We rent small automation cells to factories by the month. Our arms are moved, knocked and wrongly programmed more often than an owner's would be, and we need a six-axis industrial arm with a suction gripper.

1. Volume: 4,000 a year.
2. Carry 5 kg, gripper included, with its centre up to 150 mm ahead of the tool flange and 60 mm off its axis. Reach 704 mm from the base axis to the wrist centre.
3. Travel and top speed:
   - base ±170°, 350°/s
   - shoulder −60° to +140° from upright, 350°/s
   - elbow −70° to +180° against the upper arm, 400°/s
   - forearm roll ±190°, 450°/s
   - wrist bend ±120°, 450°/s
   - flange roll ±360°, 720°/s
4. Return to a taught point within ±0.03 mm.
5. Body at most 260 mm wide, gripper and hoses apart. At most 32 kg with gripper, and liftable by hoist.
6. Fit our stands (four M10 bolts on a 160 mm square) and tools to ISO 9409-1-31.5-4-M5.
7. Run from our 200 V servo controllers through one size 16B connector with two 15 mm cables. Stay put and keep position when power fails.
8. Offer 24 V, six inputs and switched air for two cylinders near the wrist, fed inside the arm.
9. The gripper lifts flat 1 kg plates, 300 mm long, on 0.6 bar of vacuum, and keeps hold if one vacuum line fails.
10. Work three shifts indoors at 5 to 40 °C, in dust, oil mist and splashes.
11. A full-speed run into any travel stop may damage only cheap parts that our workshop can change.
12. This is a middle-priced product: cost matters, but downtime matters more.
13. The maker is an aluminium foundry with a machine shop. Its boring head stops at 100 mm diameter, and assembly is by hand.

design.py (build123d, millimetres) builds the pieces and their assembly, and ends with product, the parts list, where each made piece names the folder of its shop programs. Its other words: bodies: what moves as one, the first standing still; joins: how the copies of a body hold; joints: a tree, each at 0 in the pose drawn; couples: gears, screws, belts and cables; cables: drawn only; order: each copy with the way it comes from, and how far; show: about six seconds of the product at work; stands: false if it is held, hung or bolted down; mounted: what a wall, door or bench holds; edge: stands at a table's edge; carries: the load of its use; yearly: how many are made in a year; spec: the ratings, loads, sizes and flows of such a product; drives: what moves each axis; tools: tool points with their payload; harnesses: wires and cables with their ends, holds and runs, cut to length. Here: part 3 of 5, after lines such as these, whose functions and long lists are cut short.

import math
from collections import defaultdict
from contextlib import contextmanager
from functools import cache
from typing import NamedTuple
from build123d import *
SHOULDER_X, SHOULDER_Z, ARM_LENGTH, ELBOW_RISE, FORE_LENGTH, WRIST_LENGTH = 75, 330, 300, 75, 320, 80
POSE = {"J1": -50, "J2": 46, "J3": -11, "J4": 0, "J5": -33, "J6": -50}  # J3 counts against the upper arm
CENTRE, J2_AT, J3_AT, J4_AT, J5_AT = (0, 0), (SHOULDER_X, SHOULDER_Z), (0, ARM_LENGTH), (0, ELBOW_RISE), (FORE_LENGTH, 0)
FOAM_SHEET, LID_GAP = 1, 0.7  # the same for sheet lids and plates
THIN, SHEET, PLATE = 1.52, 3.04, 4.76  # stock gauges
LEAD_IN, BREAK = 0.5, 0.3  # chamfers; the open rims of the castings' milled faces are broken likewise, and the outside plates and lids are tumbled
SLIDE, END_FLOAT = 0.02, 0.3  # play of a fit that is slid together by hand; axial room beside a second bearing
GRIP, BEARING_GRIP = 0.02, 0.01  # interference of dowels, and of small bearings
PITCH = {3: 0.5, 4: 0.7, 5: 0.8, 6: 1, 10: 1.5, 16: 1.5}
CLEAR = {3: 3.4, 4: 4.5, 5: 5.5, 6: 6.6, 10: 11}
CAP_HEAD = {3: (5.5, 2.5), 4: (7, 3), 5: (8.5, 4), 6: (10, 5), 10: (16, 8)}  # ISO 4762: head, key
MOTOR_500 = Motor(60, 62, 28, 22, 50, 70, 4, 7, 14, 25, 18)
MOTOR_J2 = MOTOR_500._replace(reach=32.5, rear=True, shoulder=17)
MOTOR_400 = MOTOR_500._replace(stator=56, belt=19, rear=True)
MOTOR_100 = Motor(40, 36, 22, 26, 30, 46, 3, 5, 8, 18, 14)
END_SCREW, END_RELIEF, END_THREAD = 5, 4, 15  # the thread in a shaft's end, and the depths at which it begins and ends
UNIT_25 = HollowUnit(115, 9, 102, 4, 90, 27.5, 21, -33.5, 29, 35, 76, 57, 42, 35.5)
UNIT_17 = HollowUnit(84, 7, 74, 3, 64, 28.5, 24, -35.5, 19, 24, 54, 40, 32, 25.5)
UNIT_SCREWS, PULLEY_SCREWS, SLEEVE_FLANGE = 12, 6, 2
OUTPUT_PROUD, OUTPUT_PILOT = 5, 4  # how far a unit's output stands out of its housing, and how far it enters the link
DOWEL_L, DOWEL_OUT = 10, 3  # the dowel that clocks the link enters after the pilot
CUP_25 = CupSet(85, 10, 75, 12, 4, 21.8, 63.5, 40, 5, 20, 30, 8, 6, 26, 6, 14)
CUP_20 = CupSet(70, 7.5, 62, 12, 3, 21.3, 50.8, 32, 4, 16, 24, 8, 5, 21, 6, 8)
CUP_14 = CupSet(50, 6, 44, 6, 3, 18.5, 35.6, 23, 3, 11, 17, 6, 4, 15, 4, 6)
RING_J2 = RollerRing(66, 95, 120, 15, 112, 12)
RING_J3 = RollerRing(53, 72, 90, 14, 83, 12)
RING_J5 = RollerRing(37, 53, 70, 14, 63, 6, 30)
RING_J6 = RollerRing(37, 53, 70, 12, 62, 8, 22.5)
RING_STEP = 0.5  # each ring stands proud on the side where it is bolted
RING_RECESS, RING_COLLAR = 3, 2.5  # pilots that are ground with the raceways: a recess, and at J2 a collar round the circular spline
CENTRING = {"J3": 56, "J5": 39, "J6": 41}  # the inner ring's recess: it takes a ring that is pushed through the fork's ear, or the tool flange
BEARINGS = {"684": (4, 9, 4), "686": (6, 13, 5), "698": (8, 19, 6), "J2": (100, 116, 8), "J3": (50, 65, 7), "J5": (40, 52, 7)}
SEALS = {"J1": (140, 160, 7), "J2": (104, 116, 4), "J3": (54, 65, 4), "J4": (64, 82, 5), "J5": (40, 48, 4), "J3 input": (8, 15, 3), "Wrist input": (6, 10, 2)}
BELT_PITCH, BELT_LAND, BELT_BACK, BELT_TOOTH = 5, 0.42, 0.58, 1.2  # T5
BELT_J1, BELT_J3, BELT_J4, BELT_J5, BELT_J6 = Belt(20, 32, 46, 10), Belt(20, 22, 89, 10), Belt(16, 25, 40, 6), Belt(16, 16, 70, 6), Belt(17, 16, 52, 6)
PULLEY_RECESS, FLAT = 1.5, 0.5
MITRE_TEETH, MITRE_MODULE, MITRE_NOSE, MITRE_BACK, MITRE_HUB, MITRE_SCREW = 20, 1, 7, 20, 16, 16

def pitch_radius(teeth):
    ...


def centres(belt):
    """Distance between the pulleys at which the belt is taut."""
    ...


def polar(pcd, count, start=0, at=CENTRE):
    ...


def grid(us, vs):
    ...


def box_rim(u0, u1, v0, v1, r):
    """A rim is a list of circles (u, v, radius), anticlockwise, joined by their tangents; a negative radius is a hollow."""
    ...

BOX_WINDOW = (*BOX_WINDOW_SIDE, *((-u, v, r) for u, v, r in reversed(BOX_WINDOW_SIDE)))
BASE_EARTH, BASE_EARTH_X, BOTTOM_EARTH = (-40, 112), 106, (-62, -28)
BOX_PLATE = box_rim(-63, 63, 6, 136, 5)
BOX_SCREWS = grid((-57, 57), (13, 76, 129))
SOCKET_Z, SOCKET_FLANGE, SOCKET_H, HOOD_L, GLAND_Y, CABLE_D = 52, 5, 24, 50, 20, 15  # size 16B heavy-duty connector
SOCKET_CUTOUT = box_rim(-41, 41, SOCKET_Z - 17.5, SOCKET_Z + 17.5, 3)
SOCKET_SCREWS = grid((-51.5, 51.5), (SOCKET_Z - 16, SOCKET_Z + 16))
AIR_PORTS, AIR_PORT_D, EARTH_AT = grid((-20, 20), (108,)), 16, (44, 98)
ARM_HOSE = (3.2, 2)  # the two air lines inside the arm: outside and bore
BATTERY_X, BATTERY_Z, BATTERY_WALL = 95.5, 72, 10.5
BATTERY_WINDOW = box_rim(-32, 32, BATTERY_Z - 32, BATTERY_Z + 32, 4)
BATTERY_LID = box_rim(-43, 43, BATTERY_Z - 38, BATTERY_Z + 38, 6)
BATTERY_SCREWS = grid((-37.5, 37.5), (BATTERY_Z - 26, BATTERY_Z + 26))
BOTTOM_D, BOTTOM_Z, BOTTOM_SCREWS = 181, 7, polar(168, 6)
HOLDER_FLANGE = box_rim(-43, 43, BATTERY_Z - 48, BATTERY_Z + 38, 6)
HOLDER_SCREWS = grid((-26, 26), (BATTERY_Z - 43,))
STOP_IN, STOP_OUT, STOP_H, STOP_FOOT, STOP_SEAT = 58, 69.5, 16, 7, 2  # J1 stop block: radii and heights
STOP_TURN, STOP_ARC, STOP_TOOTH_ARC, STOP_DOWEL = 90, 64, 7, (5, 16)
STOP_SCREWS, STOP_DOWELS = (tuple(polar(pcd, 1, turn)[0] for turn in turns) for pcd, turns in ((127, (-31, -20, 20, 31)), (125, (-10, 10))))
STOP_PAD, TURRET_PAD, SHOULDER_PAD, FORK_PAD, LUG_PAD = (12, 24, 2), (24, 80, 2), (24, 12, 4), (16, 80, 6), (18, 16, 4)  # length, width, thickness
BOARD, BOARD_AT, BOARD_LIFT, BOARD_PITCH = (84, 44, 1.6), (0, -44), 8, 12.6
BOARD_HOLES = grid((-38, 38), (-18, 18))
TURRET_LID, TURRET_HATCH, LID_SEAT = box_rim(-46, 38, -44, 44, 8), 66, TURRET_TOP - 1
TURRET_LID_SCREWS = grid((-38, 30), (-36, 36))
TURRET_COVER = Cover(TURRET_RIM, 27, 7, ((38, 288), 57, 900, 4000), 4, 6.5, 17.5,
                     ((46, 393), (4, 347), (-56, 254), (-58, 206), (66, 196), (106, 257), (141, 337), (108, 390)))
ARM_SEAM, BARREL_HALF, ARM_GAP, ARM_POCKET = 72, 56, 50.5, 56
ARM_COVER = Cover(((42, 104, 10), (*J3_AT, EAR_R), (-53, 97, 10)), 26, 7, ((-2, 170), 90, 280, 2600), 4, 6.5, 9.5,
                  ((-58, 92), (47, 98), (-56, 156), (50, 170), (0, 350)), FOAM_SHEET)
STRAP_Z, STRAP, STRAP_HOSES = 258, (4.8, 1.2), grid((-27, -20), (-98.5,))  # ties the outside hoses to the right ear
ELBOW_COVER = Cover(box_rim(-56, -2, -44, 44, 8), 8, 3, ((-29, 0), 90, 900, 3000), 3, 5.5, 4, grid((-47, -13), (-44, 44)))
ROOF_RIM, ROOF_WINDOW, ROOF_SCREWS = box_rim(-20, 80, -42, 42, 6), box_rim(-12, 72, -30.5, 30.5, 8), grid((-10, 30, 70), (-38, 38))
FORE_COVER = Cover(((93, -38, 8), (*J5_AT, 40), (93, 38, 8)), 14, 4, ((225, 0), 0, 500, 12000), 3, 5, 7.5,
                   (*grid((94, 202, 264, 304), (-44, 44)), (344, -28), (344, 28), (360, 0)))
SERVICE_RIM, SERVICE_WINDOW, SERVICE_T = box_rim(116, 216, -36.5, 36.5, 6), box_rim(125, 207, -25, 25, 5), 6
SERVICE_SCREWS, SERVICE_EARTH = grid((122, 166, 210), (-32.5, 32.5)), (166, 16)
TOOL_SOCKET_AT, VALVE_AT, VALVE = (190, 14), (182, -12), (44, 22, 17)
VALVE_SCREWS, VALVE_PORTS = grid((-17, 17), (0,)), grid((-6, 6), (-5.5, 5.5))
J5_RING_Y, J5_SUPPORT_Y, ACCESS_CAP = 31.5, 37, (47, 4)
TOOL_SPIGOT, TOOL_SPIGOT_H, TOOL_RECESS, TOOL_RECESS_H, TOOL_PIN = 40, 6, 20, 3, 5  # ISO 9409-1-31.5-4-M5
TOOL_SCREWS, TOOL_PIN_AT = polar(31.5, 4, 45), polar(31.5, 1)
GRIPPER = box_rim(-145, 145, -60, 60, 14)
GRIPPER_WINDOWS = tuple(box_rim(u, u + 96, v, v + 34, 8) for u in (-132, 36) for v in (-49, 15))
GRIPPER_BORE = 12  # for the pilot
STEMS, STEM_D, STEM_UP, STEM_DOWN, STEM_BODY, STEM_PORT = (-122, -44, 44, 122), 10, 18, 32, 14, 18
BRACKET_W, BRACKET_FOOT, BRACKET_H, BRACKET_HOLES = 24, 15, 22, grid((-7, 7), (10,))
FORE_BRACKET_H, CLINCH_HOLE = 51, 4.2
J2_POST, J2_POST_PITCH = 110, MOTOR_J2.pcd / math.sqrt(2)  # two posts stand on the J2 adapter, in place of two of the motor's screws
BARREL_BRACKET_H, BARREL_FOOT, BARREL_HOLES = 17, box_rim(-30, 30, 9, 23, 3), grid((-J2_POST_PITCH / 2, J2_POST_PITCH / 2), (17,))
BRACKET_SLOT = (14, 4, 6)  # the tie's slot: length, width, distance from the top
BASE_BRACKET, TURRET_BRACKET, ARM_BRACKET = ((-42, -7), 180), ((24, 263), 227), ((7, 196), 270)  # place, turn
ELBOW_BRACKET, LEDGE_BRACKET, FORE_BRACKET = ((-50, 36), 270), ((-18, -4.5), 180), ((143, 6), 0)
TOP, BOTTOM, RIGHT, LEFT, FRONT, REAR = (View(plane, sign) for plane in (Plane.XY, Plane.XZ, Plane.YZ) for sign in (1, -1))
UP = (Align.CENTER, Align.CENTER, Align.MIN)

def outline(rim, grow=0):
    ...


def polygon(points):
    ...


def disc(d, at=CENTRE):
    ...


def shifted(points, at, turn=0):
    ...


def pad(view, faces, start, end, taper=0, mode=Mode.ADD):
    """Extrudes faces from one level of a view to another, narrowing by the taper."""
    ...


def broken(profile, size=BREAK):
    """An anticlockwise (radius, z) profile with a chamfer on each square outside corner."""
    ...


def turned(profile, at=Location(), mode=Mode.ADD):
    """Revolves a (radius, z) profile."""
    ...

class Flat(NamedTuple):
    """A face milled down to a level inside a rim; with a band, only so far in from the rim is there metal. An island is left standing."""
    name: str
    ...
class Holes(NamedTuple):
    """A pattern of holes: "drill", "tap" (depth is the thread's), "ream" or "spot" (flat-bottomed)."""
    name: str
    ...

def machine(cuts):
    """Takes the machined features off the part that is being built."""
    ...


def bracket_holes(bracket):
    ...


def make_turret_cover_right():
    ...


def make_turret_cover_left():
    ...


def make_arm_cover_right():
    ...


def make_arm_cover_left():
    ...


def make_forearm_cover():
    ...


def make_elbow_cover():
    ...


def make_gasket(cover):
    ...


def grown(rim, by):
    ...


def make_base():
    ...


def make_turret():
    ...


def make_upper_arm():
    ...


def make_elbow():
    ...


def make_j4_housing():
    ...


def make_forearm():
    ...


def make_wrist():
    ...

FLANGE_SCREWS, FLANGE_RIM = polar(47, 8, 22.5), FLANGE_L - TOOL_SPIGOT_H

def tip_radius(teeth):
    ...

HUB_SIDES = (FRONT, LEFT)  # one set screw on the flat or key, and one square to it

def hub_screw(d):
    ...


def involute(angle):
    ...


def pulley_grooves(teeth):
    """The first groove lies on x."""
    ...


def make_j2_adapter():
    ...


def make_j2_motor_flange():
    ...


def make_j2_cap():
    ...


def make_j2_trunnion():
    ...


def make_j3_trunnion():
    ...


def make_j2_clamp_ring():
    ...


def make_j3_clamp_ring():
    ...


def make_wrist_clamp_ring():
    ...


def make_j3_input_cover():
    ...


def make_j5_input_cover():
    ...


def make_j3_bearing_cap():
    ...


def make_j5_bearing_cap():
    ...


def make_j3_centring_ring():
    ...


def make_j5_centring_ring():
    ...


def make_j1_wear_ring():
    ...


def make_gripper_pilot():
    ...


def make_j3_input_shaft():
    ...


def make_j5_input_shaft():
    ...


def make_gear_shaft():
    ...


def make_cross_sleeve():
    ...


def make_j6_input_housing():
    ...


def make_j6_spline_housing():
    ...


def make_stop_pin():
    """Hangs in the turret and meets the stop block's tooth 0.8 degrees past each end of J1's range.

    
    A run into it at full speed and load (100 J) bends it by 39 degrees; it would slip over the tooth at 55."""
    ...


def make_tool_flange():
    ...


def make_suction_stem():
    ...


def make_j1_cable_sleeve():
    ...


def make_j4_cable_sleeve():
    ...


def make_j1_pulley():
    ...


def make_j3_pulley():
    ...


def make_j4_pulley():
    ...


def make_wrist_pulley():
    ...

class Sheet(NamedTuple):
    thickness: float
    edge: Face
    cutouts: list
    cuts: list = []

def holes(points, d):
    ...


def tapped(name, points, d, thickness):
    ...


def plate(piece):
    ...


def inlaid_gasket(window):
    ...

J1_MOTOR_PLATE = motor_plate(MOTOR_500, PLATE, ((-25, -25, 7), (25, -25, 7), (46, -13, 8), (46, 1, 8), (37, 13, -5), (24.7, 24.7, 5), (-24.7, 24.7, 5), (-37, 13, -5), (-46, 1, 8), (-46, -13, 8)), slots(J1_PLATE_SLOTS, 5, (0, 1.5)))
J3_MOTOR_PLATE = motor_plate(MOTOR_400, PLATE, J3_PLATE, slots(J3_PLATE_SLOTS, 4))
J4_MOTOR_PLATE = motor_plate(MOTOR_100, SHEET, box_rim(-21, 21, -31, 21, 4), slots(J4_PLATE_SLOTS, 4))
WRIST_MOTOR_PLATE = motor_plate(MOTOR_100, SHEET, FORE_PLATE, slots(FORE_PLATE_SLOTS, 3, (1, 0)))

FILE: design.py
BOTTOM_PLATE = Sheet(SHEET, disc(BOTTOM_D), holes(BOTTOM_SCREWS, CLEAR[3]),
                     [tapped("board and bracket threads", shifted(BOARD_HOLES, BOARD_AT) + bracket_holes(BASE_BRACKET), 3, SHEET), tapped("earth thread", (BOTTOM_EARTH,), 4, SHEET)])
BOTTOM_GASKET = Sheet(FOAM_SHEET, disc(BOTTOM_D), [disc(BOTTOM_D - 24), *holes(BOTTOM_SCREWS, CLEAR[3])])
CONNECTOR_PLATE = Sheet(PLATE, outline(BOX_PLATE), [outline(SOCKET_CUTOUT), *holes(BOX_SCREWS, CLEAR[4]), *holes(AIR_PORTS, AIR_PORT_D + 0.5)],
                        [tapped("socket and earth threads", (*SOCKET_SCREWS, EARTH_AT), 4, PLATE)])
CONNECTOR_GASKET, SERVICE_GASKET, ELBOW_LID_GASKET = map(inlaid_gasket, (BOX_WINDOW, SERVICE_WINDOW, ROOF_WINDOW))
ELBOW_LID = Sheet(THIN, outline(ROOF_RIM), holes(ROOF_SCREWS, CLEAR[3]))
BATTERY_COVER = Sheet(THIN, outline(BATTERY_LID), holes(BATTERY_SCREWS, CLEAR[3]))
BATTERY_GASKET = Sheet(FOAM_SHEET, outline(BATTERY_LID), [outline(BATTERY_WINDOW), *holes(BATTERY_SCREWS, CLEAR[3])])
TURRET_PLATE = Sheet(THIN, outline(TURRET_LID), holes(TURRET_LID_SCREWS, CLEAR[4]))
TURRET_LID_GASKET = Sheet(FOAM_SHEET, outline(TURRET_LID), [disc(TURRET_HATCH), *holes(TURRET_LID_SCREWS, CLEAR[4])])
SERVICE_PLATE = Sheet(SERVICE_T, outline(SERVICE_RIM), [],  # its underside is milled flat for the valves' gasket
                      [Holes("tool socket thread", BOTTOM, (TOOL_SOCKET_AT,), 16, 0, SERVICE_T + 3, "tap"),
                       Holes("air outlets", BOTTOM, shifted(VALVE_PORTS, VALVE_AT), 5, 0, SERVICE_T + 2, "tap"),
                       Holes("bracket threads", BOTTOM, bracket_holes(FORE_BRACKET), 3, 0, SERVICE_T + 1, "tap"),
                       Holes("earth thread", BOTTOM, (SERVICE_EARTH,), 4, 0, SERVICE_T + 1.5, "tap"),
                       Holes("screw holes", BOTTOM, SERVICE_SCREWS + shifted(VALVE_SCREWS, VALVE_AT), CLEAR[3], 0, SERVICE_T + 0.5)])
GRIPPER_PLATE = Sheet(PLATE, outline(GRIPPER), [*map(outline, GRIPPER_WINDOWS), *holes(TOOL_SCREWS, CLEAR[5]), *holes(grid(STEMS, (0,)), STEM_D + 0.4)],
                      [Holes("pin hole", TOP, TOOL_PIN_AT, TOOL_PIN - GRIP, PLATE, PLATE + 1, "ream"), Holes("pilot bore", TOP, (CENTRE,), GRIPPER_BORE, PLATE, PLATE + 1, "ream")])


def make_j1_motor_plate():
    return plate(J1_MOTOR_PLATE)


def make_j3_motor_plate():
    return plate(J3_MOTOR_PLATE)


def make_j4_motor_plate():
    return plate(J4_MOTOR_PLATE)


def make_wrist_motor_plate():
    return plate(WRIST_MOTOR_PLATE)


def make_bottom_plate():
    return plate(BOTTOM_PLATE)


def make_bottom_gasket():
    return plate(BOTTOM_GASKET)


def make_battery_gasket():
    return plate(BATTERY_GASKET)


def make_connector_plate():
    return plate(CONNECTOR_PLATE)


def make_connector_gasket():
    return plate(CONNECTOR_GASKET)


def make_battery_lid():
    return plate(BATTERY_COVER)


def make_turret_lid():
    return plate(TURRET_PLATE)


def make_turret_lid_gasket():
    return plate(TURRET_LID_GASKET)


def make_elbow_lid():
    return plate(ELBOW_LID)


def make_elbow_lid_gasket():
    return plate(ELBOW_LID_GASKET)


def rubber_pad(length, width, thickness):  # 90 Shore A
    return plate(Sheet(thickness, outline(box_rim(-length / 2, length / 2, -width / 2, width / 2, 2)), []))


def make_stop_pad():
    return rubber_pad(*STOP_PAD)


def make_turret_pad():
    return rubber_pad(*TURRET_PAD)


def make_shoulder_pad():
    return rubber_pad(*SHOULDER_PAD)


def make_fork_pad():
    return rubber_pad(*FORK_PAD)


def make_lug_pad():
    return rubber_pad(*LUG_PAD)


def make_service_plate():
    return plate(SERVICE_PLATE)


def make_service_gasket():
    return plate(SERVICE_GASKET)


def make_gripper_plate():
    return plate(GRIPPER_PLATE)


def make_turret_gasket():
    return make_gasket(TURRET_COVER)


def make_arm_gasket():
    return make_gasket(ARM_COVER)


def make_forearm_gasket():
    return make_gasket(FORE_COVER)


def make_elbow_gasket():
    return make_gasket(ELBOW_COVER)


def bracket(height, hole=None):
    """An angle whose foot lies on z = 0; the harness is tied to its upright, through the slot."""
    length, width, drop = BRACKET_SLOT
    with BuildPart() as angle:
        with BuildSketch(Plane.YZ):
            Polygon((0, 0), (BRACKET_FOOT, 0), (BRACKET_FOOT, THIN), (THIN, THIN), (THIN, height), (0, height), align=None)
        extrude(amount=BRACKET_W / 2, both=True)
        for corner, r in ((THIN, THIN), (0, 2 * THIN)):
            fillet(angle.edges().filter_by(Axis.X).sort_by_distance((0, corner, corner))[0], r)
        with BuildSketch(Plane.XZ):
            with Locations((0, height - drop)):
                SlotOverall(length, width)
        extrude(amount=-THIN, mode=Mode.SUBTRACT)
        if hole:
            with Locations(*BRACKET_HOLES):
                Hole(hole / 2)
    return angle.part


def make_cable_bracket():
    return bracket(BRACKET_H, CLEAR[3])


def make_elbow_bracket():
    return bracket(BRACKET_H, CLINCH_HOLE)


def make_forearm_bracket():
    return bracket(FORE_BRACKET_H, CLEAR[3])


def make_barrel_bracket():
    with BuildPart() as angle:
        add(bracket(BARREL_BRACKET_H))
        pad(TOP, (outline(BARREL_FOOT) - holes(BARREL_HOLES, CLEAR[4])).face(), 0, THIN)
    return angle.part


# ================================================================ milled pieces
def stop_corner(radius, side, r=1):
    """A corner of the tooth, whose flanks point at J1."""
    return (*polar(2 * radius, 1, side * (STOP_TOOTH_ARC / 2 - math.degrees(r / radius)))[0], r)


STOP_ENDS = [(*polar(2 * STOP_OUT - 10.8, 1, side * STOP_ARC / 2)[0], 5.5) for side in (-1, 1)]
STOP_RIM = (STOP_ENDS[0], (*CENTRE, STOP_OUT), STOP_ENDS[1], (*CENTRE, -STOP_IN))

STOP_TOOTH = tuple(stop_corner(radius, side) for radius, side in ((STOP_IN + 1.3, -1), (STOP_OUT - 1.2, -1), (STOP_OUT - 1.2, 1), (STOP_IN + 1.3, 1)))
STOP_CUTS = [Flat("tooth", TOP, grown(STOP_RIM, 2), STOP_H, STOP_FOOT, 38, STOP_TOOTH),
             Holes("counterbores", TOP, STOP_SCREWS, 9, STOP_FOOT, STOP_FOOT - STOP_SEAT, "spot"),
             Holes("screw holes", TOP, STOP_SCREWS, CLEAR[5], STOP_SEAT, STOP_SEAT + 0.5),
             Holes("dowel holes", TOP, STOP_DOWELS, STOP_DOWEL[0] + 0.02, STOP_FOOT, STOP_FOOT + 0.5, "ream")]


def make_stop_block():
    """Stands on the base. The stop pin's 6.3 kN bend its tooth with 510 MPa (it yields at 750), and press its dowels into the casting with 75."""
    with BuildPart() as block:
        pad(TOP, outline(STOP_RIM), 0, STOP_H)
        machine(STOP_CUTS)
    return block.part


# ================================================================ bought parts
def thread(d, start, end, male=False, pitch=None):
    return {"male": male, "d": d, "pitch": pitch or PITCH[d], "from": list(start), "to": list(end)}


def threads(points, d, z0, z1):
    return [thread(d, (*at, z0), (*at, z1)) for at in points]


def tube(bore, od, z0, z1, edge=0.0):
    profile = [(bore / 2, z0), (od / 2, z0), (od / 2, z1), (bore / 2, z1)]
    return broken(profile, edge) if edge else profile


def round_part(profile):
    with BuildPart() as part:
        turned(profile)
    return part.part


def hexagon(across):
    return polygon(polar(across / math.cos(math.pi / 6), 6))


def make_cap_screw(d, length):
    head, key = CAP_HEAD[d]
    with BuildPart() as screw:
        turned([(0, -length), (d / 2 - 0.35, -length), (d / 2, 0.35 - length), (d / 2, 0), (head / 2, 0), (head / 2, 0.9 * d), (0.45 * head, d), (0, d)])
        pad(TOP, hexagon(key), d, 0.45 * d, mode=Mode.SUBTRACT)
    return screw.part


def make_button_screw(d, length):
    with BuildPart() as screw:
        turned([(0, -length), (d / 2, -length), (d / 2, 0), (0.95 * d, 0), (0.95 * d, 0.1 * d), (0.75 * d, 0.35 * d), (0.42 * d, 0.55 * d), (0, 0.55 * d)])
        pad(TOP, hexagon(d / 2 + 0.5), d, 0.15 * d, mode=Mode.SUBTRACT)
    return screw.part


def make_set_screw(d, length):
    with BuildPart() as screw:
        turned(tube(0, d, -length, 0, BREAK))
        pad(TOP, hexagon(d / 2), 0, -1.5, mode=Mode.SUBTRACT)
    return screw.part


def make_clinch_nut():
    return round_part([(1.5, -0.9), (CLINCH_HOLE / 2, -0.9), (CLINCH_HOLE / 2, 0), (3.15, 0), (3.15, 1.5), (1.5, 1.5)])


def make_blanking_plug():
    with BuildPart() as plug:
        turned([(0, -4), (2.5, -4), (2.5, 0), (3.9, 0), (3.9, 2.5), (3.6, 2.8), (0, 2.8)])
        pad(TOP, hexagon(2.5), 3, 0, mode=Mode.SUBTRACT)
    return plug.part


def motor_section(motor):
    """The square frame, with a way along each corner for the screwdriver."""
    half = motor.square / 2
    return (outline(box_rim(-half, half, -half, half, 2)) - holes(polar(motor.pcd + 4, 4, 45), CAP_HEAD[motor.screw][0] + 6.5)).faces().sort_by(SortBy.AREA)[-1]


def motor_sockets(motor):
    """The mouths of the power and the encoder socket, z outward and x along the pins."""
    half = motor.square / 2
    if motor.rear:
        return [Plane((u, -14, -motor.length - 3), (1, 0, 0), (0, 0, -1)).location for u in (-9, 9)]
    if motor is MOTOR_100:
        return [Plane((-6, half + 4.3, -z), (0, 0, 1), (-1, 0, 0)).location for z in (44, 64)]
    return [Plane((0, half + 3, -z), (1, 0, 0), (0, 1, 0)).location for z in (motor.stator + 14, motor.length - 12)]


POWER_PLUG, ENCODER_PLUG = (8.5, 6.5), (8.8, 4.2)  # Nano-Fit 2x3 (250 V) and JST GH 6: both pass the J4 sleeve beside the other leads


def socket(mouth, plug, depth):
    with Locations(mouth):
        Box(plug[0] + 2.4, 9, 12, align=(Align.CENTER, Align.CENTER, Align.MAX))
        Box(plug[0] + 0.3, plug[1] + 0.3, 2 * depth, mode=Mode.SUBTRACT)


def make_motor_stator(motor):
    half = motor.square / 2
    with BuildPart() as stator:
        pad(TOP, motor_section(motor), -motor.stator, -motor.flange)
        pad(TOP, (outline(box_rim(-half, half, -half, half, motor.square / 9)) - holes(polar(motor.pcd, 4, 45), CLEAR[motor.screw])).face(), -motor.flange, 0)
        turned(tube(0, motor.pilot, -1, 2.5, BREAK))
        turned(tube(0, motor.neck + 0.1, -motor.stator, 3), mode=Mode.SUBTRACT)
        turned(tube(0, half + 1, 6 - motor.stator, -motor.flange - 3), mode=Mode.SUBTRACT)
    return stator.part


def make_motor_brake(motor):
    back = -motor.stator - motor.brake
    with BuildPart() as brake:
        pad(TOP, motor_section(motor), back, -motor.stator)
        if not motor.rear:
            socket(motor_sockets(motor)[0], POWER_PLUG, 6)
        turned(tube(0, motor.shaft + 0.1, back, 0), mode=Mode.SUBTRACT)
        turned(tube(0, 0.75 * motor.square + 1, -motor.stator - 5, 0), mode=Mode.SUBTRACT)
    return brake.part


def make_motor_encoder(motor):
    front = motor.encoder - motor.length
    with BuildPart() as encoder:
        turned(tube(0, 0.88 * motor.square, -motor.length, front, 1))
        if motor.rear:
            socket(motor_sockets(motor)[0], POWER_PLUG, 6)
        else:
            with Locations((0, motor.square / 2 - 2, motor_sockets(motor)[1].position.Z)):
                Box(10, 5, 8)
        socket(motor_sockets(motor)[1], ENCODER_PLUG, 3)
        turned(tube(0, 0.6 * motor.square + 1, front - 9, front), mode=Mode.SUBTRACT)
    return encoder.part


KEY, KEY_RISE = 5, 2  # DIN 6885 for a 14 shaft


def shaft_top(d):
    """Where a set screw bears: on the key of a thick shaft, on the flat of a thin one."""
    return d / 2 + KEY_RISE if d > 10 else d / 2 - FLAT


def make_motor_rotor(motor):
    code, key = motor.encoder - motor.length - 6, max(motor.shoulder + 2.5, 4)
    with BuildPart() as rotor:
        turned(tube(0, motor.shaft, code, motor.reach, BREAK))
        turned(tube(0, motor.square / 2, 6.3 - motor.stator, -motor.flange - 3.3))  # magnets
        turned(tube(0, 0.75 * motor.square, -motor.stator - 4.5, -motor.stator - 0.5))  # brake disc
        turned(tube(0, 0.6 * motor.square, code + 1, code + 2))  # code disc
        if motor.shoulder:
            turned(tube(0, motor.neck, -motor.stator - 0.5, motor.shoulder))
            turned(tube(0, END_SCREW, motor.reach - END_THREAD, motor.reach), mode=Mode.SUBTRACT)
            turned(tube(0, CLEAR[END_SCREW], motor.reach - END_RELIEF, motor.reach), mode=Mode.SUBTRACT)
        with Locations((shaft_top(motor.shaft), 0, key)):
            if motor.shaft > 10:
                Box(KEY, KEY, motor.reach - key - 1, align=(Align.MAX, Align.CENTER, Align.MIN))
            else:
                Box(2, motor.shaft, motor.reach, align=(Align.MIN, Align.CENTER, Align.MIN), mode=Mode.SUBTRACT)
    return rotor.part


def hub_bore(d, screw_z):
    """A hub's bore, with its keyway and the threads of its set screws."""
    Cylinder(d / 2, 100, mode=Mode.SUBTRACT)
    if d > 10:
        Box(d / 2 + KEY_RISE + 0.3, KEY, 100, align=(Align.MIN, Align.CENTER, Align.CENTER), mode=Mode.SUBTRACT)
    for view in HUB_SIDES:
        pad(view, disc(hub_screw(d), (0, screw_z)), 0, 15, mode=Mode.SUBTRACT)


def hub_thread(d, hub, z):
    return [thread(hub_screw(d), view.point((0, z), d / 2), view.point((0, z), hub / 2)) for view in HUB_SIDES]


PULLEY_HUB = 6


def pulley_screw_z(belt):
    return -belt.width / 2 - 1.75 - PULLEY_HUB / 2


def make_motor_pulley(motor, belt):
    r, half = tip_radius(belt.driver), belt.width / 2 + 0.75
    with BuildPart() as pulley:
        turned(tube(0, 2 * r, -half, half))
        pad(TOP, pulley_grooves(belt.driver), -half, half, mode=Mode.SUBTRACT)
        turned(tube(0, 2 * r + 4, half, half + 1))
        turned(tube(0, 2 * r + 4, -half - 1, -half))
        turned(tube(0, 2 * motor.shaft, -half - 1 - PULLEY_HUB, -half - 1))
        hub_bore(motor.shaft, pulley_screw_z(belt))
    return pulley.part


def belt_run(belt):
    """The pitch radii, the slant of the straight runs and their length."""
    r1, r2 = pitch_radius(belt.driver), pitch_radius(belt.driven)
    slant = math.asin((r1 - r2) / centres(belt))
    return r1, r2, slant, centres(belt) * math.cos(slant)


def belt_point(belt, s, h):
    """The point s along the loop, clockwise from the top of the motor's pulley, and h outside the pitch line."""
    r1, r2, slant, run = belt_run(belt)
    wrap = r2 * (math.pi - 2 * slant)
    if s < run:
        x, r, t, on = 0, r1, math.pi / 2 - slant, s
    elif s < 2 * run + wrap:
        x, r, t, on = centres(belt), r2, math.pi / 2 - slant - min(s - run, wrap) / r2, max(s - run - wrap, 0)
    else:
        x, r, t, on = 0, r1, slant - math.pi / 2 - (s - 2 * run - wrap) / r1, 0
    return x + (r + h) * math.cos(t) + on * math.sin(t), (r + h) * math.sin(t) - on * math.cos(t)


def belt_phases(belt):
    """How far each pulley is turned so that its grooves take the belt's teeth."""
    r1, r2, slant, run = belt_run(belt)
    return [math.degrees(math.pi / 2 - slant + s / r) for s, r in ((BELT_PITCH / 2, r1), ((run - BELT_PITCH / 2) % BELT_PITCH, r2))]


def make_belt(belt):
    r1, r2, _, _ = belt_run(belt)
    tooth = ((-1.3, 0.04 - BELT_LAND), (-0.85, -BELT_LAND - BELT_TOOTH), (0.85, -BELT_LAND - BELT_TOOTH), (1.3, 0.04 - BELT_LAND))
    inside = [belt_point(belt, (k + 0.5) * BELT_PITCH + s, h) for k in range(belt.teeth) for s, h in tooth]
    with BuildPart() as loop:
        pad(TOP, Face(outline(((0, 0, r1), (centres(belt), 0, r2)), BELT_BACK).outer_wire(), [Wire.make_polygon(inside)]), -belt.width / 2, belt.width / 2)
    return loop.part


def make_unit_housing(unit):
    with BuildPart() as housing:
        turned(tube(unit.shaft + 0.9, unit.body, -unit.depth, unit.out_z - OUTPUT_PROUD, 0.8))
        turned(tube(unit.body - 1, unit.od, 0, unit.flange))
        turned(tube(0, unit.out_d + 0.9, 2, unit.out_z), mode=Mode.SUBTRACT)
        pad(TOP, holes(polar(unit.pcd, UNIT_SCREWS), CLEAR[unit.screw]), 0, unit.flange, mode=Mode.SUBTRACT)
    return housing.part


def make_unit_output(unit):
    with BuildPart() as output:
        turned(tube(unit.shaft + 0.9, unit.out_d, 2.3, unit.out_z, BREAK))
        pad(TOP, holes(polar(unit.out_pcd, UNIT_SCREWS), unit.screw), unit.out_z, unit.out_z - 10, mode=Mode.SUBTRACT)
        pad(TOP, holes(unit.dowel, unit.screw + SLIDE), unit.out_z, unit.out_z - 5, mode=Mode.SUBTRACT)
    return output.part


def make_unit_input(unit):
    with BuildPart() as shaft:
        turned(tube(unit.bore, unit.shaft, unit.in_z, unit.out_z - 1))
        turned(tube(unit.bore, unit.in_d, unit.in_z, -unit.depth - 0.4))
        pad(TOP, holes(polar(unit.in_pcd, PULLEY_SCREWS), 3), unit.in_z, unit.in_z + 5.1, mode=Mode.SUBTRACT)
    return shaft.part


def make_circular_spline(cup):
    with BuildPart() as ring:
        turned(tube(cup.pitch_d + 0.1, cup.od, -cup.width, 0, BREAK))
        pad(TOP, holes(polar(cup.pcd, cup.count), CLEAR[cup.screw]), -cup.width, 0, mode=Mode.SUBTRACT)
    return ring.part


def make_flexspline(cup):
    r, boss, end, inner = cup.pitch_d / 2 - 0.1, cup.boss / 2, cup.cup, cup.cup - cup.boss_t
    with BuildPart() as flexspline:
        turned([(r - 0.8, -cup.width + 0.3), (r, -cup.width + 0.3), (r, 0), (r - 0.3, 1), (r - 0.3, end - 2), (r - 1.5, end - 0.8), (boss, end - 0.8), (boss, end),
                (cup.bore / 2, end), (cup.bore / 2, inner + BREAK), (cup.bore / 2 + BREAK, inner), (boss, inner), (boss, end - 1.3), (r - 1.7, end - 1.3), (r - 0.8, end - 2.2)])
        pad(TOP, holes(polar(cup.boss_pcd, cup.boss_count), CLEAR[cup.boss_screw]), inner, end, mode=Mode.SUBTRACT)
    return flexspline.part


def make_wave_generator(cup):
    with BuildPart() as plug:
        turned(tube(0, cup.pitch_d - 2, 0.3 - cup.width, 0, BREAK))
        turned(tube(0.76 * cup.pitch_d, 0.88 * cup.pitch_d, -cup.width, 1.5 - cup.width), mode=Mode.SUBTRACT)  # between the races
        turned(tube(0, cup.hub, 0, cup.hub_l))
        turned(tube(0, cup.shaft + 2, -cup.width, 0))
        hub_bore(cup.shaft, cup.hub_l / 2)
        turned([(0, -cup.width), (cup.shaft / 2 + BREAK, -cup.width), (0, cup.shaft / 2 + BREAK - cup.width)], mode=Mode.SUBTRACT)  # the bore's lead-in
    return plug.part


def make_inner_ring(ring, cup, points, centring, top, depth):
    """Of a bolted crossed roller bearing. It is tapped and has a recess, except at J2, where its collar goes over the circular spline."""
    bore, race = ring.bore / 2, ring.race / 2 - 0.05
    r, z = (centring / 2, RING_RECESS) if centring else (cup.od / 2, -RING_COLLAR)
    with BuildPart() as inner:
        turned(broken([(bore, max(z, 0)), (r, max(z, 0)), (r, min(z, 0)), (race, min(z, 0)), (race, top), (bore, top)]))
        pad(TOP, holes(points, cup.screw if centring else CLEAR[cup.screw]), 0, depth, mode=Mode.SUBTRACT)
    return inner.part


def make_outer_ring(ring, hole, heads, forked):
    """Its screws' heads are sunk to that depth, in a fork in notches. Outside a fork it has a recess for a spigot."""
    race, rim, points = ring.race / 2 + 0.05, ring.od / 2, polar(ring.pcd, ring.count, ring.start)
    mouth = [(race, ring.width)] if forked else [(ring.recess / 2, ring.width), (ring.recess / 2, ring.floor), (race, ring.floor)]
    with BuildPart() as outer:
        turned(broken([(race, RING_STEP), (rim, RING_STEP), (rim, ring.width), *mouth]))
        pad(TOP, holes(points, hole), 0, ring.width, mode=Mode.SUBTRACT)
        if heads:
            pad(TOP, [outline(((u, v, 3), (1.2 * u, 1.2 * v, 3))) for u, v in points] if forked else holes(points, 6), 0, heads, mode=Mode.SUBTRACT)
    return outer.part


def make_ball_ring(size, outer):
    bore, od, width = BEARINGS[size]
    split_at = bore + 0.32 * (od - bore) if bore < 10 else bore + 0.4 * (od - bore)
    return round_part(tube(split_at + 0.4, od, 0, width, BREAK) if outer else tube(bore, split_at, 0, width, 0.2))


def make_lip_seal(joint):
    shaft, od, width = SEALS[joint]
    r, case = shaft / 2, od / 2
    if shaft < 10:
        return round_part([(r + 0.4, 0), (case, 0), (case, width), (case - 0.6, width), (case - 0.6, 0.7), (r + 0.9, 0.7), (r + 0.5, width - 0.2), (r, width - 0.6)])
    return round_part([(r + 1, 0), (case, 0), (case, width), (case - 1.2, width), (case - 1.2, 1.2), (r + 1.8, 1.2), (r + 1.2, width - 0.5), (r, width - 1.2)])


def make_mitre_gear():
    """Straight bevel teeth; the apex is the origin, and the first tooth lies on x."""
    pitch, slant, angle = MITRE_TEETH * MITRE_MODULE / 2, math.sqrt(0.5), math.radians(20)
    back = pitch / slant

    def flank(rise, side, tooth):
        half = (math.pi * MITRE_MODULE / 4 - 0.05) / back + involute(angle) - involute(math.acos(min(back * math.cos(angle) / (back + rise), 1)))
        r, z, t = pitch + rise * slant, pitch - rise * slant, side * half / slant + math.tau * tooth / MITRE_TEETH
        return Vector(r * math.cos(t), r * math.sin(t), z) / z

    rises = [k * MITRE_MODULE for k in (-1.25, -0.8, -0.4, 0, 0.5, 1)]
    rays = [flank(rise, side, k) for k in range(MITRE_TEETH) for side in (-1, 1) for rise in rises[::-side]]
    with BuildPart() as gear:
        loft([polygon([ray * z for ray in rays]) for z in (5, 13)], ruled=True)
        turned([(0, MITRE_NOSE + 1), (6, MITRE_NOSE + 1), (8.5, 5.5), (11.5, 8.5), (8, 12), (0, 12)], mode=Mode.INTERSECT)
        turned(tube(0, MITRE_HUB, 12, MITRE_BACK))
        hub_bore(6, MITRE_SCREW)
    return gear.part


SOCKET_RIM, INSERT_BACK = box_rim(-46.5, 46.5, -21.5, 21.5, 5), 12


def make_connector_housing():
    with BuildPart() as housing:
        pad(TOP, outline(box_rim(-56.5, 56.5, -21.5, 21.5, 4)), 0, SOCKET_FLANGE)
        pad(TOP, outline(SOCKET_RIM, -0.5), SOCKET_FLANGE, SOCKET_H)
        pad(TOP, outline(box_rim(-39, 39, -16, 16, 2)), 0, -INSERT_BACK)
        pad(TOP, holes(shifted(SOCKET_SCREWS, (0, -SOCKET_Z)), CLEAR[4]), 0, SOCKET_FLANGE, mode=Mode.SUBTRACT)
        for side in (-1, 1):  # locking levers
            for view in (FRONT, REAR):
                pad(view, outline(((side * 10, 14, 4), (side * 27, 12, 4), (side * 13, 31, 4))[::side]), 45.5, 47.7)
            with Locations((0, side * 28, 12)):
                Box(95.4, 2, 12)
                with GridLocations(56, 0, 2, 1):
                    Box(20, 5, 15)
        pad(TOP, outline(SOCKET_RIM), SOCKET_H, 50, mode=Mode.SUBTRACT)
    return housing.part


def make_connector_hood():
    with BuildPart() as hood:
        pad(TOP, outline(SOCKET_RIM), SOCKET_H, SOCKET_H + 12)
        loft([TOP.level(SOCKET_H + 12) * outline(SOCKET_RIM, -1), TOP.level(SOCKET_H + HOOD_L) * outline(box_rim(-41, 41, -20, 20, 7))])
        fillet(hood.faces().sort_by(Axis.Z)[-1].edges(), 3)
        pad(TOP, outline(box_rim(-38, 38, -17, 17, 5)), SOCKET_H, SOCKET_H + HOOD_L - 7, mode=Mode.SUBTRACT)
        pad(TOP, holes(grid((-GLAND_Y, GLAND_Y), (0,)), 25), SOCKET_H, SOCKET_H + HOOD_L, mode=Mode.SUBTRACT)
    return hood.part


GLAND_H = 25


def make_gland():
    with BuildPart() as gland:
        turned([(0, -8), (12.5, -8), (12.5, 19), (13.5, 19), (12.5, 23), (10, GLAND_H), (0, GLAND_H)])
        pad(TOP, hexagon(28), 0, 5)
        pad(TOP, hexagon(28), 10, 19)
        turned(tube(0, CABLE_D, -8, GLAND_H - 6), mode=Mode.SUBTRACT)  # behind the seal
    return gland.part


def make_air_port():
    with BuildPart() as port:
        turned([(0, -22), (5, -22), (5, -12), (AIR_PORT_D / 2, -12), (AIR_PORT_D / 2, 0), (9, 0), (9, 14), (0, 14)])
        pad(TOP, hexagon(19), 0, 9)
        turned([(0, -22), (ARM_HOSE[0] / 2, -22), (ARM_HOSE[0] / 2, -8), (1.25, -8), (1.25, 3), (5.7, 3), (5.7, 14), (0, 14)], mode=Mode.SUBTRACT)  # Rc 1/4
    return port.part


def make_nut(d, across, height):
    with BuildPart() as nut:
        pad(TOP, hexagon(across), 0, height)
        Hole(d / 2)
    return nut.part


CELL, CELL_BAY, CELL_PITCH, HOLDER_T = (14.3, 50.3), 14.6, 15.1, 2  # IEC 60086 LR6


def make_battery_holder():
    with BuildPart() as holder:
        pad(TOP, outline(shifted(HOLDER_FLANGE, (0, -BATTERY_Z))), 0, HOLDER_T)
        pad(TOP, outline(box_rim(-29, 29, -31.3, 31.3, 4)), 0, -14.3)
        with Locations((0, 0, HOLDER_T)):
            with GridLocations(0, CELL_PITCH, 1, 4):
                Box(CELL[1], CELL_BAY, 2 * CELL_BAY, mode=Mode.SUBTRACT)
        pad(TOP, holes(shifted(BATTERY_SCREWS + HOLDER_SCREWS, (0, -BATTERY_Z)), CLEAR[3]), 0, HOLDER_T, mode=Mode.SUBTRACT)
    return holder.part


def make_cell():
    return round_part([(0, 0), (CELL[0] / 2, 0), (CELL[0] / 2, 49.1), (2.55, 49.1), (2.55, CELL[1]), (0, CELL[1])])


def make_standoff(d, across, length, stud, depth):
    with BuildPart() as standoff:
        pad(TOP, hexagon(across), 0, length)
        turned(tube(0, d, -stud, 0))
        turned(tube(0, d, length - depth, length), mode=Mode.SUBTRACT)
    return standoff.part


def make_junction_board():
    with BuildPart() as board:
        Box(*BOARD, align=UP)
        with Locations(*BOARD_HOLES):
            Hole(1.6)
    return board.part


VALVE_HOSES, VALVE_PLUG = grid((-5.5, 5.5), (-13,)), (0, -5)


def make_valve_block():
    length, width, height = VALVE
    with BuildPart() as block:
        Box(length, width, height, align=(Align.CENTER, Align.CENTER, Align.MAX))
        with Locations((0, 0, -height)):
            Box(length, 1, 18, mode=Mode.SUBTRACT)  # between the two valves
        pad(TOP, holes(VALVE_SCREWS, 3) + holes(VALVE_PORTS, 2.5), 0, -6, mode=Mode.SUBTRACT)
        pad(REAR, [*holes(VALVE_HOSES, ARM_HOSE[0]), outline(shifted(box_rim(-3.3, 3.3, -2.3, 2.3, 0.2), VALVE_PLUG))], length / 2, length / 2 - 3, mode=Mode.SUBTRACT)
    return block.part


def make_tool_socket():
    with BuildPart() as body:
        turned([(0, -8), (8, -8), (8, 0), (7.5, 0), (7.5, 13), (6, 13), (6, 5), (4.2, 5), (4.2, 12), (0, 12)])
        pad(TOP, hexagon(19), 0, 4)
        pad(TOP, outline(box_rim(-5.8, 5.8, -2.3, 2.3, 0.2)), -8, -5, mode=Mode.SUBTRACT)  # header for the harness's plug
    return body.part


FITTING_H = 16.7


def make_push_in_fitting():
    with BuildPart() as fitting:
        turned([(0, -4), (2.5, -4), (2.5, 0), (4.9, 0), (4.9, 14.5), (3.5, 14.5), (3.5, 15.5), (4.7, 15.5), (4.7, FITTING_H), (0, FITTING_H)])
        pad(TOP, hexagon(10), 0, 4)
        turned([(0, -4), (1.25, -4), (1.25, 1.7), (2, 1.7), (2, FITTING_H), (0, FITTING_H)], mode=Mode.SUBTRACT)
    return fitting.part


ELBOW_H = 9


def make_push_in_elbow():
    with BuildPart() as fitting:
        turned([(0, -4), (2.5, -4), (2.5, 0), (4, 0), (4, ELBOW_H), (0, ELBOW_H)])
        pad(TOP, hexagon(9), 0, 3)
        turned(tube(0, 9.8, -5, FITTING_H, 1), FRONT.place((0, ELBOW_H), 0, 90))
        pad(FRONT, disc(4, (0, ELBOW_H)), -2, FITTING_H, mode=Mode.SUBTRACT)
        pad(TOP, disc(2.5), -4, ELBOW_H, mode=Mode.SUBTRACT)
    return fitting.part


def make_hose_strap():
    """A cable tie as it lies round the ear, its cover and the two hoses."""
    width, thickness = STRAP
    rim = ((48.7, -ARM_GAP - 4, 4), (-51.2, -ARM_GAP - 4, 4), (-47.2, -86.4, 7), *((*at, 2.2) for at in STRAP_HOSES), (28, -75.8, 20), (44.6, -86.6, 7))
    with BuildPart() as strap:
        pad(TOP, (outline(rim, thickness) - outline(rim)).face(), -width / 2, width / 2)
        with Locations((-58.5, -66, 0)):
            Box(6, 8, width + 3)
    return strap.part


def make_suction_cup():
    with BuildPart() as cup:
        turned([(0, -9.8), (4, -9.8), (14.4, -12), (15, -11.6), (4.3, -7), (4.3, -3), (2.5, -3), (2.5, 4.5), (0, 4.5)])
        pad(TOP, hexagon(8), -3, 0)
        Hole(1.1)
    return cup.part


BASE = Rot(0, 0, 90)
TURRET = BASE * Rot(0, 0, POSE["J1"])
ARM = TURRET * Pos(SHOULDER_X, 0, SHOULDER_Z) * Rot(0, POSE["J2"], 0)
ELBOW = ARM * Pos(0, 0, ARM_LENGTH) * Rot(0, -POSE["J3"], 0)
FOREARM = ELBOW * Pos(0, 0, ELBOW_RISE) * Rot(POSE["J4"], 0, 0)
WRIST = FOREARM * Pos(FORE_LENGTH, 0, 0) * Rot(0, -POSE["J5"], 0)
FLANGE = WRIST * Rot(POSE["J6"], 0, 0)
HAND = FLANGE * FRONT.place(CENTRE, WRIST_LENGTH)


def spot(frame, *point):
    return [round(v, 4) for v in (frame * Pos(*point)).position]


def heading(frame, *way):
    return [round(v, 7) for v in ((frame * Pos(*way)).position - frame.position).normalized()]


# ================================================================ list of pieces
YELLOW, GREY = "#ecd012 paint", "#55544a paint"
PIECES, MAKERS = {}, {}


def made(name, maker, material, finish, **more):
    PIECES[name], MAKERS[name] = {"folder": name.lower().replace(" ", "_"), "material": material, "finish": finish, **more}, maker


def bought(name, sold_as, maker, *sizes, **more):
    PIECES[name], MAKERS[name] = {"bought": sold_as, **more}, lambda: maker(*sizes)
    return name


CAST, DIE_CAST, BAR, SOFT_SHEET, STEEL, STEEL_SHEET, NITRILE = "aluminium A356", "aluminium A380", "aluminium 6061-T6", "aluminium 5052-H32", "alloy steel 42CrMo4", "steel DC01", "rubber NBR"
# The A356 castings are solution treated, quenched and aged to T6 before they are machined.
SPONGE = "foam"  # closed-cell nitrile sponge
made("Base", make_base, CAST, GREY)
made("Turret", make_turret, CAST, YELLOW)
made("Upper arm", make_upper_arm, CAST, YELLOW)
made("Elbow", make_elbow, CAST, YELLOW)
made("J4 housing", make_j4_housing, CAST, YELLOW)
made("Forearm", make_forearm, CAST, YELLOW)
made("Wrist", make_wrist, CAST, YELLOW)
made("Turret cover right", make_turret_cover_right, DIE_CAST, YELLOW)
made("Turret cover left", make_turret_cover_left, DIE_CAST, YELLOW)
made("Arm cover right", make_arm_cover_right, DIE_CAST, YELLOW)
made("Arm cover left", make_arm_cover_left, DIE_CAST, YELLOW)
made("Forearm cover", make_forearm_cover, DIE_CAST, YELLOW)
made("Elbow cover", make_elbow_cover, DIE_CAST, YELLOW)
made("J2 adapter", make_j2_adapter, BAR, "aluminium")
made("J2 motor flange", make_j2_motor_flange, BAR, "aluminium")
made("J2 cap", make_j2_cap, "aluminium 7075-T6", "aluminium")
made("J2 trunnion", make_j2_trunnion, BAR, "aluminium")
made("J3 trunnion", make_j3_trunnion, BAR, "aluminium")
made("J3 input cover", make_j3_input_cover, STEEL, "blackened steel")
made("J5 input cover", make_j5_input_cover, STEEL, "blackened steel")
made("J3 bearing cap", make_j3_bearing_cap, BAR, "aluminium")
made("J5 bearing cap", make_j5_bearing_cap, BAR, "aluminium")
made("Cross sleeve", make_cross_sleeve, BAR, "aluminium")
made("J6 input housing", make_j6_input_housing, STEEL, "blackened steel")
made("J6 spline housing", make_j6_spline_housing, STEEL, "blackened steel")
made("J1 pulley", make_j1_pulley, BAR, "aluminium")
made("J3 pulley", make_j3_pulley, BAR, "aluminium")
made("J4 pulley", make_j4_pulley, BAR, "aluminium")
made("Wrist pulley", make_wrist_pulley, BAR, "aluminium")
made("J2 clamp ring", make_j2_clamp_ring, STEEL, "blackened steel")
made("J3 clamp ring", make_j3_clamp_ring, STEEL, "blackened steel")
made("Wrist clamp ring", make_wrist_clamp_ring, STEEL, "blackened steel")
made("J3 input shaft", make_j3_input_shaft, STEEL, "ground steel")
made("J5 input shaft", make_j5_input_shaft, STEEL, "ground steel")
made("Gear shaft", make_gear_shaft, STEEL, "ground steel")
made("Tool flange", make_tool_flange, STEEL, "blackened steel")
made("Stop block", make_stop_block, STEEL, "blackened steel")
made("Stop pin", make_stop_pin, "mild steel S235", "blackened steel")
made("Suction stem", make_suction_stem, "brass C360", "nickel")
made("J1 cable sleeve", make_j1_cable_sleeve, "PA6", "white plastic")
made("J4 cable sleeve", make_j4_cable_sleeve, "PA6", "white plastic")
made("J1 motor plate", make_j1_motor_plate, STEEL_SHEET, "zinc steel")
made("J3 motor plate", make_j3_motor_plate, STEEL_SHEET, "zinc steel")
made("J4 motor plate", make_j4_motor_plate, STEEL_SHEET, "zinc steel")
made("Wrist motor plate", make_wrist_motor_plate, STEEL_SHEET, "zinc steel")
made("Connector plate", make_connector_plate, STEEL_SHEET, "#77786c paint")
made("Bottom plate", make_bottom_plate, SOFT_SHEET, "aluminium")
made("Battery lid", make_battery_lid, STEEL_SHEET, GREY)
made("Turret lid", make_turret_lid, STEEL_SHEET, YELLOW)
made("Elbow lid", make_elbow_lid, STEEL_SHEET, YELLOW)
made("Gripper plate", make_gripper_plate, SOFT_SHEET, "aluminium")
made("Cable bracket", make_cable_bracket, STEEL_SHEET, "zinc steel")
made("Elbow bracket", make_elbow_bracket, STEEL_SHEET, "zinc steel")
made("Forearm bracket", make_forearm_bracket, STEEL_SHEET, "zinc steel")
made("Turret gasket", make_turret_gasket, NITRILE, "black rubber")
made("Arm gasket", make_arm_gasket, SPONGE, "black rubber")  # closed-cell nitrile, for the long spans; the screws are run down to a feeler gauge in the seam
made("Forearm gasket", make_forearm_gasket, NITRILE, "black rubber")
made("Elbow gasket", make_elbow_gasket, NITRILE, "black rubber")
made("Connector gasket", make_connector_gasket, SPONGE, "black rubber")
made("Turret lid gasket", make_turret_lid_gasket, SPONGE, "black rubber")
made("Elbow lid gasket", make_elbow_lid_gasket, SPONGE, "black rubber")
made("Bottom gasket", make_bottom_gasket, SPONGE, "black rubber")
made("Battery gasket", make_battery_gasket, SPONGE, "black rubber")
made("Stop pad", make_stop_pad, NITRILE, "black rubber")
made("Junction board", make_junction_board, "FR4", "green")
made("J1 wear ring", make_j1_wear_ring, "stainless steel 420", "ground steel")
made("J3 centring ring", make_j3_centring_ring, STEEL, "blackened steel")
made("J5 centring ring", make_j5_centring_ring, STEEL, "blackened steel")
made("Gripper pilot", make_gripper_pilot, STEEL, "blackened steel")
made("Service plate", make_service_plate, BAR, YELLOW)
made("Service gasket", make_service_gasket, SPONGE, "black rubber")
made("Barrel bracket", make_barrel_bracket, STEEL_SHEET, "zinc steel")
made("Turret pad", make_turret_pad, NITRILE, "black rubber")
made("Shoulder pad", make_shoulder_pad, NITRILE, "black rubber")
made("Lug pad", make_lug_pad, NITRILE, "black rubber")
made("Fork pad", make_fork_pad, NITRILE, "#ecd012 rubber")  # it lies in plain sight, so it has the arm's colour

MOTORS = {MOTOR_500: ("Motor 500 W", 500, 1.6, (760, 300, 400, 90)), MOTOR_J2: ("J2 motor 500 W", 500, 1.6, (760, 300, 400, 90)),
          MOTOR_400: ("Motor 400 W", 400, 1.27, (660, 270, 400, 90)), MOTOR_100: ("Motor 100 W", 100, 0.32, (230, 80, 170, 50))}
for motor, (name, watts, torque, grams) in MOTORS.items():
    sold_as = f"AC servo motor {watts} W, 200 V, {torque} N m, 6000 rpm, {motor.square} square, with shaft seal, 24 V spring brake and absolute encoder" + f", rear sockets, shaft {motor.reach} long" * motor.rear
    sold_as += f" with a shoulder and an M{END_SCREW} centre thread" * bool(motor.shoulder)
    tapped = {"threads": threads((CENTRE,), END_SCREW, motor.reach - END_RELIEF, motor.reach - END_THREAD)} if motor.shoulder else {}
    bought(f"{name} stator", sold_as, make_motor_stator, motor, material="steel", finish="black paint", grams=grams[0])
    bought(f"{name} rotor", sold_as, make_motor_rotor, motor, material="steel", finish="bright steel", grams=grams[1], **tapped)
    bought(f"{name} brake", sold_as, make_motor_brake, motor, material="steel", finish="grey steel", grams=grams[2])
    bought(f"{name} encoder", sold_as, make_motor_encoder, motor, material="aluminium", finish="#c0281e paint", grams=grams[3])

# The hollow units are ordered with a raised output that has a dowel hole.
for joint, unit, sold_as, grams in (("J1", UNIT_25, "strain wave reducer, high-torque hollow unit 25, 50 to 1, 51 N m, bore 29", (1428, 420, 200)),
                                    ("J4", UNIT_17, "strain wave reducer, sealed hollow unit 17, 50 to 1, 16 N m, bore 19", (680, 200, 120))):
    bought(f"{joint} reducer housing", sold_as, make_unit_housing, unit, material="alloy steel", finish="grey steel", grams=grams[0])
    bought(f"{joint} reducer output", sold_as, make_unit_output, unit, material="bearing steel", finish="bright steel", grams=grams[1],
           threads=threads(polar(unit.out_pcd, UNIT_SCREWS), unit.screw, unit.out_z, unit.out_z - 10))
    bought(f"{joint} reducer input", sold_as, make_unit_input, unit, material="alloy steel", finish="bright steel", grams=grams[2],
           threads=threads(polar(unit.in_pcd, PULLEY_SCREWS), 3, unit.in_z, unit.in_z + 5.1))

RATIO = {"J1": 50, "J2": 100, "J3": 80, "J4": 50, "J5": 80, "J6": 50}
for joint, cup, size, rating, grams in (("J2", CUP_25, 25, "87 N m, 140 average", 420), ("J3", CUP_20, 20, "44 N m, 61 average", 280), ("J5", CUP_14, 14, "14 N m average", 90), ("J6", CUP_14, 14, "7 N m", 90)):
    sold_as = f"strain wave reducer, high-torque cup component set {size}, {RATIO[joint]} to 1, {rating}"
    bought(f"{joint} circular spline", sold_as, make_circular_spline, cup, material="cast iron", finish="grey steel", grams=0.5 * grams)
    bought(f"{joint} flexspline", sold_as, make_flexspline, cup, material="alloy steel", finish="bright steel", grams=0.16 * grams)
    bought(f"{joint} wave generator", sold_as, make_wave_generator, cup, material="bearing steel", finish="bright steel", grams=0.34 * grams, threads=hub_thread(cup.shaft, cup.hub, cup.hub_l / 2))

RING_HEADS = {"J3": 4, "J5": 3.8, "J6": 3.5}  # where the sunk screws bear
BLIND_THREADS = {"J6": 4}  # in the inner ring: they and the counterbores end short of the raceway, whose middle lies 6.5 behind the tool flange
# The bearing maker drills these rings to order and grinds their pilots; they are no stock sizes.
for joint, ring, cup, roller, grams in (("J2", RING_J2, CUP_25, 5, (319, 441)), ("J3", RING_J3, CUP_20, 3, (168, 232)),
                                        ("J5", RING_J5, CUP_14, 2.5, (113, 157)), ("J6", RING_J6, CUP_14, 2.5, (70, 132))):
    sold_as = f"sealed crossed roller bearing with bolted rings {ring.bore} x {ring.od} x {ring.width}, rollers {roller}"
    forked, points = joint in ("J3", "J5"), FLANGE_SCREWS if joint == "J6" else polar(cup.pcd, cup.count)
    top = ring.width - RING_STEP if forked else ring.floor
    depth = BLIND_THREADS.get(joint, top)
    bought(f"{joint} roller inner ring", sold_as, make_inner_ring, ring, cup, points, CENTRING.get(joint), top, depth,
           material="bearing steel", finish="blackened steel", grams=grams[0], threads=threads(points, cup.screw, 0, depth) if joint in CENTRING else [])
    bought(f"{joint} roller outer ring", sold_as, make_outer_ring, ring, CLEAR[cup.screw], RING_HEADS.get(joint), forked,
           material="bearing steel", finish="blackened steel", grams=grams[1])

for motor, belt, grams in ((MOTOR_500, BELT_J1, 28), (MOTOR_100, BELT_J4, 12), (MOTOR_100, BELT_J6, 13)):
    bought(f"Motor pulley {belt.driver}T", f"flanged timing pulley T5, {belt.driver} teeth, {belt.width} mm belt, bore {motor.shaft}", make_motor_pulley, motor, belt,
           material="aluminium 6061", finish="aluminium", grams=grams, threads=hub_thread(motor.shaft, 2 * motor.shaft, pulley_screw_z(belt)))

HEAVY_DUTY = "heavy-duty connector 16B, 72 crimp contacts 250 V 10 A, bulkhead housing with flange gasket, two levers and hood 2 x M25"
bought("Mitre gear", "mitre gear, module 1, 20 teeth, bore 6, hardened steel", make_mitre_gear, material="hardened steel", finish="bright steel", grams=18, threads=hub_thread(6, MITRE_HUB, MITRE_SCREW))
bought("Connector housing", HEAVY_DUTY, make_connector_housing, material="aluminium", finish="zinc steel", grams=260)
bought("Connector hood", HEAVY_DUTY, make_connector_hood, material="aluminium", finish="#a19c8c paint", grams=240,
       threads=[thread(25, (u, 0, SOCKET_H + HOOD_L), (u, 0, SOCKET_H + HOOD_L - 7), pitch=1.5) for u in (-GLAND_Y, GLAND_Y)])
bought("Cable gland", "nickel-plated cable gland M25 x 1.5 for 15 mm cable", make_gland, material="brass", finish="nickel", grams=55, threads=[thread(25, (0, 0, 0), (0, 0, -8), True, 1.5)])
bought("Air port", "bulkhead connector Rc 1/4 to 3.2 mm push-in, M16 x 1.5, with face seal", make_air_port, material="brass", finish="brass", grams=35, threads=[thread(16, (0, 0, 0), (0, 0, -12), True)])
bought("Air port nut", "brass lock nut M16 x 1.5", make_nut, 16, 19, 4, material="brass", finish="brass", grams=4, threads=[thread(16, (0, 0, 0), (0, 0, 4))])
bought("Battery holder", "panel battery holder 4 x AA, 6 V, with spring contacts, sealing flange and leads", make_battery_holder, material="ABS", finish="black plastic", grams=30)
bought("Cell", "CELL AA", make_cell)
bought("Standoff", "male-female hexagon standoff M3 x 8 + 4, brass", make_standoff, 3, 5.5, BOARD_LIFT, 4, 6, material="brass", finish="brass", grams=1.6,
       threads=[thread(3, (0, 0, 0), (0, 0, -4), True), thread(3, (0, 0, BOARD_LIFT), (0, 0, 2))])
bought("Bracket post", f"male-female hexagon standoff M4 x {J2_POST} + 14, steel", make_standoff, 4, 7, J2_POST, 14, 10, material="steel", finish="zinc steel", grams=37,
       threads=[thread(4, (0, 0, 0), (0, 0, -14), True), thread(4, (0, 0, J2_POST), (0, 0, J2_POST - 10))])
bought("Valve block", "pneumatic solenoid valve block, two 5/2 valves 10 mm, 24 V DC 0.4 W, with base gasket", make_valve_block, material="aluminium", finish="light grey plastic", grams=70,
       threads=threads(VALVE_SCREWS, 3, 0, -6))
bought("Tool socket", "screw-in panel socket M12 A, 8 pins, 30 V 2 A, M16 x 1.5, with face seal and a JST GH header at its back", make_tool_socket, material="brass", finish="nickel", grams=20, threads=[thread(16, (0, 0, 0), (0, 0, -8), True)])
bought("Access cap", "rubber-covered end cap seal 47 x 4", round_part, tube(0, ACCESS_CAP[0], -ACCESS_CAP[1], 0, LEAD_IN), material="rubber", finish="black rubber", grams=12)
bought("Clinch nut", "CLINCH M3", make_clinch_nut)
bought("Blanking plug", "pneumatic blanking plug M5 with sealing ring", make_blanking_plug, material="brass", finish="nickel", grams=1.6, threads=[thread(5, (0, 0, 0), (0, 0, -4), True)])
bought("Hose strap", "nylon cable tie 370 x 4.8", make_hose_strap, material="PA6", finish="white plastic", grams=2.3, flexible=True)
bought("Push-in fitting", "push-in pneumatic fitting M5, 4 mm tube, straight, 10 bar", make_push_in_fitting, material="brass", finish="nickel", grams=6, threads=[thread(5, (0, 0, 0), (0, 0, -4), True)])
bought("Push-in elbow", "push-in pneumatic swivel elbow M5, 4 mm tube, 10 bar", make_push_in_elbow, material="brass", finish="nickel", grams=7, threads=[thread(5, (0, 0, 0), (0, 0, -4), True)])
bought("Suction cup", "vacuum suction cup 30 mm, flat, nitrile, M5 male, 24 N", make_suction_cup, material="rubber", finish="black rubber", grams=5, threads=[thread(5, (0, 0, 0), (0, 0, 4.5), True)])
bought("Stem nut", "ISO4035 M10x1", make_nut, STEM_D, 16, 5)
WASHERS = {"Washer M3": (3.2, 7, 0.5), "Washer M4": (4.3, 9, 0.8), "Washer M5": (5.3, 10, 1), "Serrated washer": (4.3, 7, 0.5), "Serrated washer M3": (3.2, 5.5, 0.45), "Sealing washer": (3.1, 6.4, 1),
           "End washer": (5.3, 18, 3)}
for name, sold_as, more in (*((f"Washer M{d}", f"ISO7089 M{d}", {}) for d in (3, 4, 5)),
                            ("Serrated washer", "serrated safety washer M4, 4.3 x 7 x 0.5", {"material": "steel", "grams": 0.1}),  # its teeth bite through the paint; drawn pressed flat
                            ("Serrated washer M3", "serrated safety washer M3, 3.2 x 5.5 x 0.45", {"material": "steel", "grams": 0.05}),
                            ("End washer", "hardened washer M5, 5.3 x 18 x 3", {"material": "hardened steel", "grams": 5.5}),
                            ("Sealing washer", "bonded seal washer M3, steel with nitrile lip", {"material": "steel", "grams": 0.2})):
    bought(name, sold_as, round_part, tube(*WASHERS[name][:2], 0, WASHERS[name][2]), finish="zinc steel", **more)
for d in (3, 4):
    bought(f"Dowel {d}x{DOWEL_L}", f"ISO2338 {d}x{DOWEL_L}", round_part, tube(0, d, 0, DOWEL_L, d / 10))
bought("Dowel 5x10", "ISO2338 5x10", round_part, tube(0, TOOL_PIN, 0, 10, LEAD_IN))
bought("Dowel 5x16", "hardened dowel pin ISO 8734 5 x 16", round_part, tube(0, STOP_DOWEL[0], 0, STOP_DOWEL[1], LEAD_IN), material="hardened steel", finish="ground steel", grams=2.4)

# ================================================================ the copies, in the order in which they go together
PLACES, BODIES, JOINS, JOINTS, COUPLES, DRIVES, SOCKETS = defaultdict(list), defaultdict(list), [], [], [], {}, {}
BENCHES = [[]]


def copy(piece, body, at):
    PLACES[piece].append(at)
    BODIES[body].append(f"{piece}-{len(PLACES[piece])}")
    return BODIES[body][-1]


def step(copies, at, travel):
    """They come in along the z of that place (with a negative travel from below), or by a list of moves that lead out from it."""
    if isinstance(travel, list):
        way = {"path": [[round(v * math.hypot(*move), 4) for v in heading(at, *move)] for move in travel]}
    else:
        way = {"from": heading(at, 0, 0, travel), "travel": abs(travel)}
    BENCHES[-1].append({"put": copies, **(way if BENCHES[-1] else {})})
    return copies


def put(piece, body, at, travel=60):
    return step([copy(piece, body, at)], at, travel)[0]
